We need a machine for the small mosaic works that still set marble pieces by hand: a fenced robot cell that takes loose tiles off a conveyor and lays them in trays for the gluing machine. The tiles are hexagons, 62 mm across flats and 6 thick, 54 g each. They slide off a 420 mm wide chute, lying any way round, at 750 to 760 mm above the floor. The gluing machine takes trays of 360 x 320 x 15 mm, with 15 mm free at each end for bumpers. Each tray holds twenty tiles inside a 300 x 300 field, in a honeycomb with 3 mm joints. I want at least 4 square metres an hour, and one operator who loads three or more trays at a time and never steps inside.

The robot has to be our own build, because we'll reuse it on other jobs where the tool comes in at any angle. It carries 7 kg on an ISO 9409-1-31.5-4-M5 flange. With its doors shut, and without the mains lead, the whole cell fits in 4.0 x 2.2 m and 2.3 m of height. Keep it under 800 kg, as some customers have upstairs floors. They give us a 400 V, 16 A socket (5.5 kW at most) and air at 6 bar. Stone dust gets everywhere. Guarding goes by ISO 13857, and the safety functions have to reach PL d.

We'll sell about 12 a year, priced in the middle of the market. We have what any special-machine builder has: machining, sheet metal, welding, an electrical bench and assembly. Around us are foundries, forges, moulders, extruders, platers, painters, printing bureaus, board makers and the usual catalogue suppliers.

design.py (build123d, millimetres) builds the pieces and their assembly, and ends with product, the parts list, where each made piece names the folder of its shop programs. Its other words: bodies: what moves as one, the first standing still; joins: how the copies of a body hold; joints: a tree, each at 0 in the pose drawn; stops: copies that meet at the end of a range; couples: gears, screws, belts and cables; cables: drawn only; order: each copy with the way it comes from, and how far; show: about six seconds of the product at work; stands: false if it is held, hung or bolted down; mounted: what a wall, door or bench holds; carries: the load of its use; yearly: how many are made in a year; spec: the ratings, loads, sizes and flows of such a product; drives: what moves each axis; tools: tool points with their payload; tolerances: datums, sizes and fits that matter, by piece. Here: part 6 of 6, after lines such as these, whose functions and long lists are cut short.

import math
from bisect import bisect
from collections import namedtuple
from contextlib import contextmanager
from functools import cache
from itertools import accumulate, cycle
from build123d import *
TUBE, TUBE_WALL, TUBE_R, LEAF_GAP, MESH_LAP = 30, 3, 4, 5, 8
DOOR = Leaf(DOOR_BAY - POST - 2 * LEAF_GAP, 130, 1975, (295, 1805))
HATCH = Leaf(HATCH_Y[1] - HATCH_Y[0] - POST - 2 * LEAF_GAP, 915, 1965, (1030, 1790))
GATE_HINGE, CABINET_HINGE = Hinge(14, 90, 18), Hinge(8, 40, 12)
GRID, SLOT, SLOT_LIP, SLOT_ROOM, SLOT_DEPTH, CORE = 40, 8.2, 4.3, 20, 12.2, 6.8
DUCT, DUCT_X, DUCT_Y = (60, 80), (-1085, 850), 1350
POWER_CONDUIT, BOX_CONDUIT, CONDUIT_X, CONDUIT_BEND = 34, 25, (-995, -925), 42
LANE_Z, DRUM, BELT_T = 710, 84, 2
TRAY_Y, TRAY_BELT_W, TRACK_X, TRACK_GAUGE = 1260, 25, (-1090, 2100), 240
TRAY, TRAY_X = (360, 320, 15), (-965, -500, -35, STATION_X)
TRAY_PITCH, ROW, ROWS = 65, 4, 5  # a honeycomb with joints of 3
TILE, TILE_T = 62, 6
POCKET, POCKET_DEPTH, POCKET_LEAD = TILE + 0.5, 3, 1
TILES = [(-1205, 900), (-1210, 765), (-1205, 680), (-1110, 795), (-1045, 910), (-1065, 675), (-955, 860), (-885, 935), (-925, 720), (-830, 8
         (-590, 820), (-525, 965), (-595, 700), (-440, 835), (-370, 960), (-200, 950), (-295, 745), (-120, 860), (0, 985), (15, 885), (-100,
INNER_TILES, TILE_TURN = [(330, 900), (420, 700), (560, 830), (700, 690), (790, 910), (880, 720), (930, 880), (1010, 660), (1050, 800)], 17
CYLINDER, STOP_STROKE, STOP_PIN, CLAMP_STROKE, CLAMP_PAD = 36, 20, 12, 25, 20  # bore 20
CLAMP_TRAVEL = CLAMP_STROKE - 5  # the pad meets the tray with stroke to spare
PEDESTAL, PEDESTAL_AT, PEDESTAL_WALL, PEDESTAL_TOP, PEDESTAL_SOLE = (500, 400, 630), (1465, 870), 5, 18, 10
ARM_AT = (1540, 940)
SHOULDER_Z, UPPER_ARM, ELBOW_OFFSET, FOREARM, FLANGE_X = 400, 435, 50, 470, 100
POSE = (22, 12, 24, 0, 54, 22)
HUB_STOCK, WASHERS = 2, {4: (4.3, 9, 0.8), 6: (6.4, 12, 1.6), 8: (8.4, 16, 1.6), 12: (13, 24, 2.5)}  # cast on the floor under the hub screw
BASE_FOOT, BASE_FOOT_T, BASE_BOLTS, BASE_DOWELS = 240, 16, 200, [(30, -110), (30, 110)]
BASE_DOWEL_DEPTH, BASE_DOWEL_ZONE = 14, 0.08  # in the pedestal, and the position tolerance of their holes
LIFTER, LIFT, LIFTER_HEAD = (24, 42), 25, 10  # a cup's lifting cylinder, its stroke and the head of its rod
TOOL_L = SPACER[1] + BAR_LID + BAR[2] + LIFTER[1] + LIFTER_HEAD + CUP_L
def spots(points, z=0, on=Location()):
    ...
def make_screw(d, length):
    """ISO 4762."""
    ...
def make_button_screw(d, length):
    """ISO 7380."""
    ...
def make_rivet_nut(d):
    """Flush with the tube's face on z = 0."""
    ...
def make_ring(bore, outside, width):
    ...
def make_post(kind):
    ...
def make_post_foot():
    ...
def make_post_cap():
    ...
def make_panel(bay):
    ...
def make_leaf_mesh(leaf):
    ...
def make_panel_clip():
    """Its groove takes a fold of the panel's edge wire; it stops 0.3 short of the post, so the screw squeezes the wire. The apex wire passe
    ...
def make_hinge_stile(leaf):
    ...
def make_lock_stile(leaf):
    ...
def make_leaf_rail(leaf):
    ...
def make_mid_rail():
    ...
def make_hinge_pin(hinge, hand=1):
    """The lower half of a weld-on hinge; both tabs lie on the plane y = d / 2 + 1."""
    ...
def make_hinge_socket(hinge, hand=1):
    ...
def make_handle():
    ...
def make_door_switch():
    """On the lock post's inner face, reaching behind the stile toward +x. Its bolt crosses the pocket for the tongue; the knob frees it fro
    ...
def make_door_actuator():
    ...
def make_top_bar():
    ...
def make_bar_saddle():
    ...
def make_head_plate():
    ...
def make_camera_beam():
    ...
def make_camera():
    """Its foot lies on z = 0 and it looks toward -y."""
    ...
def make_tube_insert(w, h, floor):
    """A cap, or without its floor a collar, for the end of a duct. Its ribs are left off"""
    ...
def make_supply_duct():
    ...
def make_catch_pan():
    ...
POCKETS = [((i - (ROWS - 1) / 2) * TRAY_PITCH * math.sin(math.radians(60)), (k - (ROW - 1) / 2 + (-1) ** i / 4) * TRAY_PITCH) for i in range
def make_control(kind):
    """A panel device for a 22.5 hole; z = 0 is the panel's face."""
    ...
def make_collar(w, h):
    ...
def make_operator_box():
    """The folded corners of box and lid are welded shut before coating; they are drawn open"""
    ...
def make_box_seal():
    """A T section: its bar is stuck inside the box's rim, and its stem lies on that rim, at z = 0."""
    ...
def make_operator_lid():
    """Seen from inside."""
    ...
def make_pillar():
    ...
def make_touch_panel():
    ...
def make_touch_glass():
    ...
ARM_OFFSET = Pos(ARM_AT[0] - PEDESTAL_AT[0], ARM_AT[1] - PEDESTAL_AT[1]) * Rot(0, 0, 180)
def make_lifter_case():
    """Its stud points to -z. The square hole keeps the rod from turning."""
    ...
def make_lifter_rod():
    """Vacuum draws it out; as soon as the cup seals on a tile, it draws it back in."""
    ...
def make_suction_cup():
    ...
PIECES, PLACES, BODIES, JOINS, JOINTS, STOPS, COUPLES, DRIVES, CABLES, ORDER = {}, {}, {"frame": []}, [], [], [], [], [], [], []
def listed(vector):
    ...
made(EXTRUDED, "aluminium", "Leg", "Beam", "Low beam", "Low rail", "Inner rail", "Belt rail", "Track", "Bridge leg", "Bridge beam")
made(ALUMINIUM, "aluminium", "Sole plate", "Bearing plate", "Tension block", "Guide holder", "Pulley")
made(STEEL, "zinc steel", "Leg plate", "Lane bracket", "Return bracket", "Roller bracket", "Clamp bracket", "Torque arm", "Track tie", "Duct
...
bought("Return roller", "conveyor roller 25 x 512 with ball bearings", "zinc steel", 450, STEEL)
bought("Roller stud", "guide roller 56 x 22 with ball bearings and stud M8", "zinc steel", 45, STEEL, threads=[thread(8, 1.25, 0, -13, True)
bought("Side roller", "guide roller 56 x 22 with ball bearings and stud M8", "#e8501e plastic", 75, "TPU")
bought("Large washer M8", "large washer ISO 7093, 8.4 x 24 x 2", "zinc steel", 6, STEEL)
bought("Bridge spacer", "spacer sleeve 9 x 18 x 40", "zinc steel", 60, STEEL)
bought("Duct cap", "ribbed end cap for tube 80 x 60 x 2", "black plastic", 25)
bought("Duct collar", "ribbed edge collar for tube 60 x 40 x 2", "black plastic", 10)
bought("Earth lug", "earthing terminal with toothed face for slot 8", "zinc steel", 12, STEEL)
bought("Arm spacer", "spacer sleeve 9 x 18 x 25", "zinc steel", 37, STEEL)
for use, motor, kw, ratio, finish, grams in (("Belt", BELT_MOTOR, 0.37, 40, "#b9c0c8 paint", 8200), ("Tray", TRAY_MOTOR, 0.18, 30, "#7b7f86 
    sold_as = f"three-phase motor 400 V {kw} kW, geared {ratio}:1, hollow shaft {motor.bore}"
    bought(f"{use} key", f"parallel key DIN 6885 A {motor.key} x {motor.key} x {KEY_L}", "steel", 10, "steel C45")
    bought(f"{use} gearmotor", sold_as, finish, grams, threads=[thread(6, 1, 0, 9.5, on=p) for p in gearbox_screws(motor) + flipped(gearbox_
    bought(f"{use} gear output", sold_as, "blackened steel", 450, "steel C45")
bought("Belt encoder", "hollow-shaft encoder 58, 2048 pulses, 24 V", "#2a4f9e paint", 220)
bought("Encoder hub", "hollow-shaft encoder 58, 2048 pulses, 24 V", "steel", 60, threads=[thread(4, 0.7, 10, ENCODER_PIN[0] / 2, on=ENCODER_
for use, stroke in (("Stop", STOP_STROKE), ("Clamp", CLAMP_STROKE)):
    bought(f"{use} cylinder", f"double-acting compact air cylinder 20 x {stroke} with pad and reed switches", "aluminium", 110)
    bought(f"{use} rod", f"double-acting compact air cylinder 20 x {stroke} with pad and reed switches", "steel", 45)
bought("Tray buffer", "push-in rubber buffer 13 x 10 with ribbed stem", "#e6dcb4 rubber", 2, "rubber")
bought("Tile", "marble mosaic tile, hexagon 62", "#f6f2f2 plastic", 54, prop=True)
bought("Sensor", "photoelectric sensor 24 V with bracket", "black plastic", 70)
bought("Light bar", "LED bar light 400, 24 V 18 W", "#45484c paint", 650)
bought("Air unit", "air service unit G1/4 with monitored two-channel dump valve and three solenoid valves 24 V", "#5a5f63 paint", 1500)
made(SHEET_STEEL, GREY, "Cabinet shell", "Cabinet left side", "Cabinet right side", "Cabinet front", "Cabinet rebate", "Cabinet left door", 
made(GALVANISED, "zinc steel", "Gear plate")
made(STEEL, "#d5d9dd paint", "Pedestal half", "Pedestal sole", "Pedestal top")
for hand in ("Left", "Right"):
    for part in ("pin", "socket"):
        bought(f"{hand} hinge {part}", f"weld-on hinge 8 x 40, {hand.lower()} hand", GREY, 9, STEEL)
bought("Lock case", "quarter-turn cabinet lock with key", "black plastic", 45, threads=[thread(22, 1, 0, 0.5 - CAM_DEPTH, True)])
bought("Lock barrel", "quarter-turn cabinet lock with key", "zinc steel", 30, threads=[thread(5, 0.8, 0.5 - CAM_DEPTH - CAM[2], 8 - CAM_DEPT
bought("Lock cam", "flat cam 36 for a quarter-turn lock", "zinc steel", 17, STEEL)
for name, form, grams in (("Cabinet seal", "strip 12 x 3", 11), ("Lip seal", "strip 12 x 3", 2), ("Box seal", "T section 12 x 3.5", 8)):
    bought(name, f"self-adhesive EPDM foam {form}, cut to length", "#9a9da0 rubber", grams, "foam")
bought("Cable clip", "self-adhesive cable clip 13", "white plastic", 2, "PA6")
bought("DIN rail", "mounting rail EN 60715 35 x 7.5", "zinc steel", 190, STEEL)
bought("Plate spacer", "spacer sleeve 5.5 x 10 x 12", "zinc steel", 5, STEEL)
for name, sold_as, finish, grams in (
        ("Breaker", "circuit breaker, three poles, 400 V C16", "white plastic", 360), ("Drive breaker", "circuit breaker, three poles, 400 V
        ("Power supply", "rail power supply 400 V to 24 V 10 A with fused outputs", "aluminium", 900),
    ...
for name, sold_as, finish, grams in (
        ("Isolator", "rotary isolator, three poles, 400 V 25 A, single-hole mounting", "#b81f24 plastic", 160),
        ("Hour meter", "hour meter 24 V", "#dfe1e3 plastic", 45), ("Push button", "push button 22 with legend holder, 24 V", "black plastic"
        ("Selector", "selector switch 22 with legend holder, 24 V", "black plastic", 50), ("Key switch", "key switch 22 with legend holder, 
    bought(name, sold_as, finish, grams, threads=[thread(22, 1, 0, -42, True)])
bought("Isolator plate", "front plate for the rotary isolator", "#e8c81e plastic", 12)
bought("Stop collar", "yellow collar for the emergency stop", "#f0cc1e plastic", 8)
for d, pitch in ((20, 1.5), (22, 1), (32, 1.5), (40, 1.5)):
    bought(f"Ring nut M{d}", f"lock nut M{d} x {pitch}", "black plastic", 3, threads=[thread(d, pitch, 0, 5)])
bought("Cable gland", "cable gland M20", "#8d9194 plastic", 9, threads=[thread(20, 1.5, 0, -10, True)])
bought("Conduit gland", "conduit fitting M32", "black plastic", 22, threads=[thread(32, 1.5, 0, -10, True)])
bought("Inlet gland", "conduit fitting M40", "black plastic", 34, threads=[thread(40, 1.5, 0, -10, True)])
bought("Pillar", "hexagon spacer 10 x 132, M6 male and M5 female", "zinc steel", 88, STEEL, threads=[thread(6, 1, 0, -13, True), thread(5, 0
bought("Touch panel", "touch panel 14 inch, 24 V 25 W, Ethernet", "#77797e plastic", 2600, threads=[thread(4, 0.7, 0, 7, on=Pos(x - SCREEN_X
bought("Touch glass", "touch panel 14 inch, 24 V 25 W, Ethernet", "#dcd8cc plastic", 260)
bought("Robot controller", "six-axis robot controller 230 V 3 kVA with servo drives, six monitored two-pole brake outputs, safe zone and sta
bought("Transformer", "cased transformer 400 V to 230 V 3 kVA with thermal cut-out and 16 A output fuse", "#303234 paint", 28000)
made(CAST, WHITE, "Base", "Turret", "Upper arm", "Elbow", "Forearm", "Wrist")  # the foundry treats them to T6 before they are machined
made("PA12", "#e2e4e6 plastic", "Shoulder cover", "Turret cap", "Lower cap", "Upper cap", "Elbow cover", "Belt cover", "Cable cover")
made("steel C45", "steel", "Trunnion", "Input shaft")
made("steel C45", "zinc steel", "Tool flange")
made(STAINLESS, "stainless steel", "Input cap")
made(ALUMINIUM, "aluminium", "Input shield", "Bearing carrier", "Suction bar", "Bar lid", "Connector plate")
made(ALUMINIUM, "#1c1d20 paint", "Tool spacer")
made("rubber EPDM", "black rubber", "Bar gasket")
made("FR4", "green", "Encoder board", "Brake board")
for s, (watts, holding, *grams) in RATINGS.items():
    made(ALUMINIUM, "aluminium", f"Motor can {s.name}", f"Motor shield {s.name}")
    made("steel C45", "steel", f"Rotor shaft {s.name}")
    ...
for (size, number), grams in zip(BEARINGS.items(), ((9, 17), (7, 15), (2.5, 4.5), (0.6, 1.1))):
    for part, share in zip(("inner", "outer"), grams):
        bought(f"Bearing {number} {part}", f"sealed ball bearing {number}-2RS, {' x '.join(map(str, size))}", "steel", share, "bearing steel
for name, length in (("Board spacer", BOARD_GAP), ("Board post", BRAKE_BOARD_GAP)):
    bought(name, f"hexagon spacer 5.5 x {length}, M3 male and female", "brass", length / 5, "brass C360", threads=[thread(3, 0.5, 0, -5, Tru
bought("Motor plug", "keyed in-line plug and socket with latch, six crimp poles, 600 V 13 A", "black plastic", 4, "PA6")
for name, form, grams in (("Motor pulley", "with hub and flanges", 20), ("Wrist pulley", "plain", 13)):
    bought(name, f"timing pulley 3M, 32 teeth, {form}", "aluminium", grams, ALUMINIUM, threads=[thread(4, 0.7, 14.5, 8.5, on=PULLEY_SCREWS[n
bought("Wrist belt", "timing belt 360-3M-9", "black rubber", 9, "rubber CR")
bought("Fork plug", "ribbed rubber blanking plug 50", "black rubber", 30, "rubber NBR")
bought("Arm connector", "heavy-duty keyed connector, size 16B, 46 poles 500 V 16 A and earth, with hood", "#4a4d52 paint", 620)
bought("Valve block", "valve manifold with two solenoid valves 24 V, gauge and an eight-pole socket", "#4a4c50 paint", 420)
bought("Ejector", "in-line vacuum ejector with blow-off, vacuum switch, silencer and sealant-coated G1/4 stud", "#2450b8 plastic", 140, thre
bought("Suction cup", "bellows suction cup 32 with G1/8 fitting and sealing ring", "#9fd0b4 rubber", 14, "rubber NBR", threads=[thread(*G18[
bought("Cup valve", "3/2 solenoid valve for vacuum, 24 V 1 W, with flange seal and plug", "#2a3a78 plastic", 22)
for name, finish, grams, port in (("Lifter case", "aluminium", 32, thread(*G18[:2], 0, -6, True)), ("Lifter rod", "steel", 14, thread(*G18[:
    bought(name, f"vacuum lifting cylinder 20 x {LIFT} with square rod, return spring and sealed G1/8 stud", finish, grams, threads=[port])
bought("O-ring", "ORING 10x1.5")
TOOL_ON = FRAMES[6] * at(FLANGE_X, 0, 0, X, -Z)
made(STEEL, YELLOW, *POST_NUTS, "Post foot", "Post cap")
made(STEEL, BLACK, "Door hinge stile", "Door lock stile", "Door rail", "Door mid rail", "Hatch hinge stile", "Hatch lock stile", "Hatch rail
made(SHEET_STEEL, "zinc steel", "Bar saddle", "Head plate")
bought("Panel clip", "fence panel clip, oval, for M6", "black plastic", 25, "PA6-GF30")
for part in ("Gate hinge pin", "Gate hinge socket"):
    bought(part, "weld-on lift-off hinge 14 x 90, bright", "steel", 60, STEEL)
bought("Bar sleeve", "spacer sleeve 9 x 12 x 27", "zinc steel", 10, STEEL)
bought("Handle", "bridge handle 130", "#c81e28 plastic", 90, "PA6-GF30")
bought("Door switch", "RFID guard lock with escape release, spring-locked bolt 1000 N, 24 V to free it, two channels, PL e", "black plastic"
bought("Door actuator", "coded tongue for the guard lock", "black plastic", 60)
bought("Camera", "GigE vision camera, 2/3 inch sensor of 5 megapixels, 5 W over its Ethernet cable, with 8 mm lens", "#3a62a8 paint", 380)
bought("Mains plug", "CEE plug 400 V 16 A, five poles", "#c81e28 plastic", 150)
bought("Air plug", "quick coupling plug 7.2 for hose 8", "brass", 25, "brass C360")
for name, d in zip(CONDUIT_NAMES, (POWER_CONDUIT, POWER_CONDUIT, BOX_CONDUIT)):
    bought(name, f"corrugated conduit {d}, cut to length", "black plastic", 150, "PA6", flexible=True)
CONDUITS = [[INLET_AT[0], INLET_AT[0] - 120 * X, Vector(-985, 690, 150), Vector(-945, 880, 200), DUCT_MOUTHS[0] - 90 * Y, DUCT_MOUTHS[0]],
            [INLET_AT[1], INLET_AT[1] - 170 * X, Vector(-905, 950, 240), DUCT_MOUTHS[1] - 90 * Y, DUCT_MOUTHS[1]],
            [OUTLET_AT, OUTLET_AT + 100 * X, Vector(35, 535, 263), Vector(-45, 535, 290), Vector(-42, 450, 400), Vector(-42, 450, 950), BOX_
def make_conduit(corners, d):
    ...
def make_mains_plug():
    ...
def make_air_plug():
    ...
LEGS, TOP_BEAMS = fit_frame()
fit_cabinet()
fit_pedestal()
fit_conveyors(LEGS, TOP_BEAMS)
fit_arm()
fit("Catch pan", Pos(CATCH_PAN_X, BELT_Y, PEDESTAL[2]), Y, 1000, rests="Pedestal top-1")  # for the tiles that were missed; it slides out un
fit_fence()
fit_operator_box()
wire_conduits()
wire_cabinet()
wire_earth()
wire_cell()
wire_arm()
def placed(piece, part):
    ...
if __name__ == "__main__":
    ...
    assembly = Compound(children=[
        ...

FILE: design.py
        *placed("Screw M3x16", make_screw(3, 16)),  # Screw M3x16
        *placed("Lifter case", make_lifter_case()),  # Lifter case
        *placed("Lifter rod", make_lifter_rod()),  # Lifter rod
        *placed("Suction cup", make_suction_cup()),  # Suction cup
        *placed("Screw M5x90", make_screw(5, 90)),  # Screw M5x90
        *placed("Washer M12", make_ring(*WASHERS[12])),  # Washer M12
        *placed("Screw M12x35", make_screw(12, 35)),  # Screw M12x35
        *placed("Catch pan", make_catch_pan()),  # Catch pan
        *placed("Post foot", make_post_foot()),  # Post foot
        *placed("Box post", make_post("Box post")),  # Box post
        *placed("Post cap", make_post_cap()),  # Post cap
        *placed("Gate hinge pin", make_hinge_pin(GATE_HINGE)),  # Gate hinge pin
        *placed("Rivet nut M6", make_rivet_nut(6)),  # Rivet nut M6
        *placed("Lock post", make_post("Lock post")),  # Lock post
        *placed("Corner post", make_post("Corner post")),  # Corner post
        *placed("Line post", make_post("Line post")),  # Line post
        *placed("Hinge post", make_post("Hinge post")),  # Hinge post
        *placed("Hatch hinge post", make_post("Hatch hinge post")),  # Hatch hinge post
        *placed("Hatch lock post", make_post("Hatch lock post")),  # Hatch lock post
        *placed("Door hinge stile", make_hinge_stile(DOOR)),  # Door hinge stile
        *placed("Door rail", make_leaf_rail(DOOR)),  # Door rail
        *placed("Door mid rail", make_mid_rail()),  # Door mid rail
        *placed("Door lock stile", make_lock_stile(DOOR)),  # Door lock stile
        *placed("Door mesh", make_leaf_mesh(DOOR)),  # Door mesh
        *placed("Gate hinge socket", make_hinge_socket(GATE_HINGE)),  # Gate hinge socket
        *placed("Rivet nut M5", make_rivet_nut(5)),  # Rivet nut M5
        *placed("Handle", make_handle()),  # Handle
        *placed("Screw M5x20", make_screw(5, 20)),  # Screw M5x20
        *placed("Door actuator", make_door_actuator()),  # Door actuator
        *placed("Door switch", make_door_switch()),  # Door switch
        *placed("Screw M6x25", make_screw(6, 25)),  # Screw M6x25
        *placed("Top bar", make_top_bar()),  # Top bar
        *placed("Bar sleeve", make_ring(9, 12, TUBE - TUBE_WALL)),  # Bar sleeve
        *placed("Bar saddle", make_bar_saddle()),  # Bar saddle
        *placed("Button screw M8x40", make_button_screw(8, 40)),  # Button screw M8x40
        *placed("Head plate", make_head_plate()),  # Head plate
        *placed("Button screw M5x12", make_button_screw(5, 12)),  # Button screw M5x12
        *placed("Mesh panel 1450", make_panel(1450)),  # Mesh panel 1450
        *placed("Panel clip", make_panel_clip()),  # Panel clip
        *placed("Button screw M6x25", make_button_screw(6, 25)),  # Button screw M6x25
        *placed("Mesh panel 905", make_panel(905)),  # Mesh panel 905
        *placed("Mesh panel 780", make_panel(780)),  # Mesh panel 780
        *placed("Mesh panel 670", make_panel(670)),  # Mesh panel 670
        *placed("Mesh panel 240", make_panel(240)),  # Mesh panel 240
        *placed("Hatch hinge stile", make_hinge_stile(HATCH)),  # Hatch hinge stile
        *placed("Hatch rail", make_leaf_rail(HATCH)),  # Hatch rail
        *placed("Hatch lock stile", make_lock_stile(HATCH)),  # Hatch lock stile
        *placed("Hatch mesh", make_leaf_mesh(HATCH)),  # Hatch mesh
        *placed("Mesh panel 490", make_panel(490)),  # Mesh panel 490
        *placed("Camera beam", make_camera_beam()),  # Camera beam
        *placed("Screw M6x14", make_screw(6, 14)),  # Screw M6x14
        *placed("Camera", make_camera()),  # Camera
        *placed("Screw M5x16", make_screw(5, 16)),  # Screw M5x16
        *placed("Supply duct", make_supply_duct()),  # Supply duct
        *placed("Duct collar", make_tube_insert(GRID, DUCT[0], 0)),  # Duct collar
        *placed("Operator box", make_operator_box()),  # Operator box
        *placed("Box seal", make_box_seal()),  # Box seal
        *placed("Pillar", make_pillar()),  # Pillar
        *placed("Operator lid", make_operator_lid()),  # Operator lid
        *placed("Touch panel", make_touch_panel()),  # Touch panel
        *placed("Touch glass", make_touch_glass()),  # Touch glass
        *placed("Button screw M4x8", make_button_screw(4, 8)),  # Button screw M4x8
        *placed("Key switch", make_control("key")),  # Key switch
        *placed("Selector", make_control("selector")),  # Selector
        *placed("Reset button", make_control("button")),  # Reset button
        *placed("Push button", make_control("button")),  # Push button
        *placed("Emergency stop", make_control("stop")),  # Emergency stop
        *placed("Stop collar", make_collar(44, 54)),  # Stop collar
        *placed("Motor conduit", make_conduit(CONDUITS[0], POWER_CONDUIT)),  # Motor conduit
        *placed("Mains conduit", make_conduit(CONDUITS[1], POWER_CONDUIT)),  # Mains conduit
        *placed("Box conduit", make_conduit(CONDUITS[2], BOX_CONDUIT)),  # Box conduit
        *placed("Mains plug", make_mains_plug()),  # Mains plug
        *placed("Air plug", make_air_plug()),  # Air plug
    ])


def cups_at(x, y, z, yaw=0, tilt=0):
    """The axes' angles from the drawn pose that bring the bar's middle over (x, y) with its lifted cups at height z; yaw turns the bar, and tilt rolls the forearm."""
    turn = math.degrees(math.atan2(ARM_AT[1] - y, ARM_AT[0] - x))
    out, up = math.dist((x, y), ARM_AT), z + TOOL_L + FLANGE_X - PEDESTAL[2] - SHOULDER_Z
    span, fore = math.hypot(out, up), math.hypot(FOREARM, ELBOW_OFFSET)
    corner = lambda a, b, opposite: math.degrees(math.acos((a * a + b * b - opposite * opposite) / (2 * a * b)))
    shoulder = math.degrees(math.atan2(out, up)) - corner(UPPER_ARM, span, fore)
    elbow = 90 + math.degrees(math.atan2(ELBOW_OFFSET, FOREARM)) - corner(UPPER_ARM, fore, span)
    return {f"J{k + 1}": round(angle - POSE[k], 2) for k, angle in enumerate((turn, shoulder, elbow, tilt, 90 - shoulder - elbow, turn - yaw))}


def pick(k):
    """The moves in which cup k takes its tile: the bar turns to the tile's flats, and only that cup comes down."""
    number = len(TILES + INNER_TILES) - ROW + k
    yaw, cup = (TILE_TURN * number + 30) % 60 - 30, f"cup {k + 1}"
    middle = Vector((TILES + INNER_TILES)[number]) - (PLACES["Suction cup"][k].position - TOOL_ON.position).rotate(Axis.Z, yaw)
    return [(cups_at(middle.X, middle.Y, BELT_TOP + TILE_T + LIFT, yaw), 0.7), ({cup: LIFT}, 0.3), ({cup: 0}, 0.3)]


BELT_TOP = LANE_Z + DRUM / 2 + BELT_T
PLACE = (TRAY_X[-1] + POCKETS[0][0], TRAY_Y + TRAY_PITCH / 4, BELT_TOP + TRAY[2] - POCKET_DEPTH + TILE_T)
ABOVE_PLACE = cups_at(*PLACE[:2], PLACE[2] + 170)
TRAY_TURN = round((TRAY[0] + 20) / (math.pi * (DRUM + BELT_T)) * 360)  # of the pulleys, for one tray with its buffers
MOVES = [({"tray hold": CLAMP_TRAVEL}, 0.3), ({"tray stop": -STOP_STROKE, "tray clamp": -CLAMP_TRAVEL}, 0.3), ({"tray belts": -TRAY_TURN, "piece belt": 160, **cups_at(850, 790, 900)}, 2),
         ({"tray stop": 0}, 0.3), ({"tray hold": 0}, 0.3), ({"tray belts": -2 * TRAY_TURN}, 2), ({"tray clamp": 0}, 0.3), *(move for k in range(ROW) for move in pick(k)),
         (cups_at(1010, 1000, 1130, tilt=45), 0.9), (ABOVE_PLACE, 0.9), (cups_at(*PLACE), 0.6), (ABOVE_PLACE, 0.5), ({"piece belt": 360, **{f"J{k + 1}": 0 for k in range(6)}}, 1.3)]

product = {
    "name": "Mosaic tile assembly cell",
    "yearly": 12,
    "pieces": PIECES, "bodies": BODIES, "joins": JOINS, "joints": JOINTS, "stops": STOPS, "couples": COUPLES, "drives": DRIVES, "order": ORDER,
    # 400 V three-phase, 16 A: plug, terminals, isolator, breaker. From there to the power supply, to the transformer, and through two contactors in series and the drive breaker to both inverters.
    #   When the emergency stop is pressed or a guard opens, the safety relay drops the contactors, opens the controller's safety inputs (its drives stop and the brakes fall in) and dumps the cylinders' air.
    #   Nothing starts again until all guards are locked and the reset button, outside the fence, is pressed and let go. One key switch asks for the guards, which the relay frees
    #   once the controller reports standstill; its key comes out only in that position and goes in with the fitter. The other selects set-up, at 250 mm/s with the enabling switch of a plug-in pendant.
    # 400 V, 1.1 A and 0.6 A: inverter 1 to the belt's motor through gland 1, inverter 2 to the trays' motor through the motor conduit.
    # 230 V, 13 A: transformer to robot controller. Its six servo drives (12 A peak for J1 and J2, 7 A for J3, 4 A for J4 to J6) reach the arm by the 46-pole cable; one orange cable runs to each motor's plug.
    #   Each brake has its own pair of wires, 24 V and 0.5 A at most, which the controller switches at both poles and reads back; the pendant lifts one brake at a time.
    #   The brake board clamps each pair, and makes 5 V, 0.4 A for the green encoder bus from a 24 V line of its own. The last encoder board's second socket stays free.
    #   The encoders are absolute within a turn of the motor, and each board counts the turns; without power it goes on counting from the brake board's 3 V cell. The zero marks set the count.
    #   The arm reaches past the fence, so the controller's safe zone keeps elbow, wrist and tool 200 inside the mesh and 500 from the hatch. It also reads the belt encoder.
    # 24 V, 10 A: power supply to PLC, safety relay, Ethernet switch, vision controller, light (gland 4) and, by the box conduit, the touch panel.
    #   Safety relay: emergency stop, reset and both key switches (yellow, box conduit), guard locks (gland 5), controller's safety inputs and outputs (2), dump valve (8), contactors, and its state to the PLC.
    #   Ethernet switch: PLC, touch panel, robot controller (6) and vision controller, which feeds the camera (7) and gives the robot each tile's place and angle.
    #   PLC: selector and push buttons (blue, box conduit), hour meter, air unit (8), four tray sensors (9), belt sensor (10), tool valves and vacuum switch (11), reed switches (12).
    # Earth: a core in every 400 V and 230 V cable, and a green-yellow wire to the cabinet, each of its doors, the frame, the fence and the pedestal.
    # Cabinet and infill shut the bay under the lanes. The slot between lanes and hatch passes no body, but is wider than ISO 13857 allows for a hand at this distance from the arm:
    #   the line that the cell feeds has to guard it.
    # Air, 6 bar: red hose to the air unit, two blue hoses each to stop, clamp and hold, black hose to the valves on the forearm and on to the ejector.
    "cables": CABLES,
    "tools": [{"on": "Tool flange-1", "at": listed(TOOL_ON.position), "payload_kg": 7}],
    "tolerances": {piece: {"features": [{"at": listed(hole.position), "size": "H7", "position": BASE_DOWEL_ZONE} for hole in spots(BASE_DOWELS, BASE_FOOT_T / 2, on)]}
                   for piece, on in (("Base", Location()), ("Pedestal top", ARM_OFFSET))},
    "stands": False,
    # Posts and pedestal are anchored in the floor; the levelling feet only stand on it
    "mounted": [f"{piece}-{k + 1}" for piece in ("Post foot", "Levelling foot", "Pedestal sole") for k in range(len(PLACES[piece]))],
    # Four empty trays run in to the end stop, and come back one by one: the hold pinches the second tray while the first runs out, the stop pin rises in the gap, and the clamp presses the next tray
    #   against the rollers. The camera finds the tiles on the belt; each cup, switched by its own valve, comes down alone and lifts one, and the bar sets the four down as a row.
    #   The full tray runs out to the operator, who lifts it off when the outlet sensor has stopped the belts.
    "show": [{"move": move, "seconds": seconds} for move, seconds in MOVES],
    "carries": [{"on": ["Slider bed-1"], "newtons": 150}, {"on": [f"Tray-{len(TRAY_X)}"], "newtons": 70}],
    "spec": {"size": [3600, None, 2035], "volts": 400, "watts": 5500, "mates": [["Tool flange-1", "PCD 31.5"]],
             "grams": 690000},
}
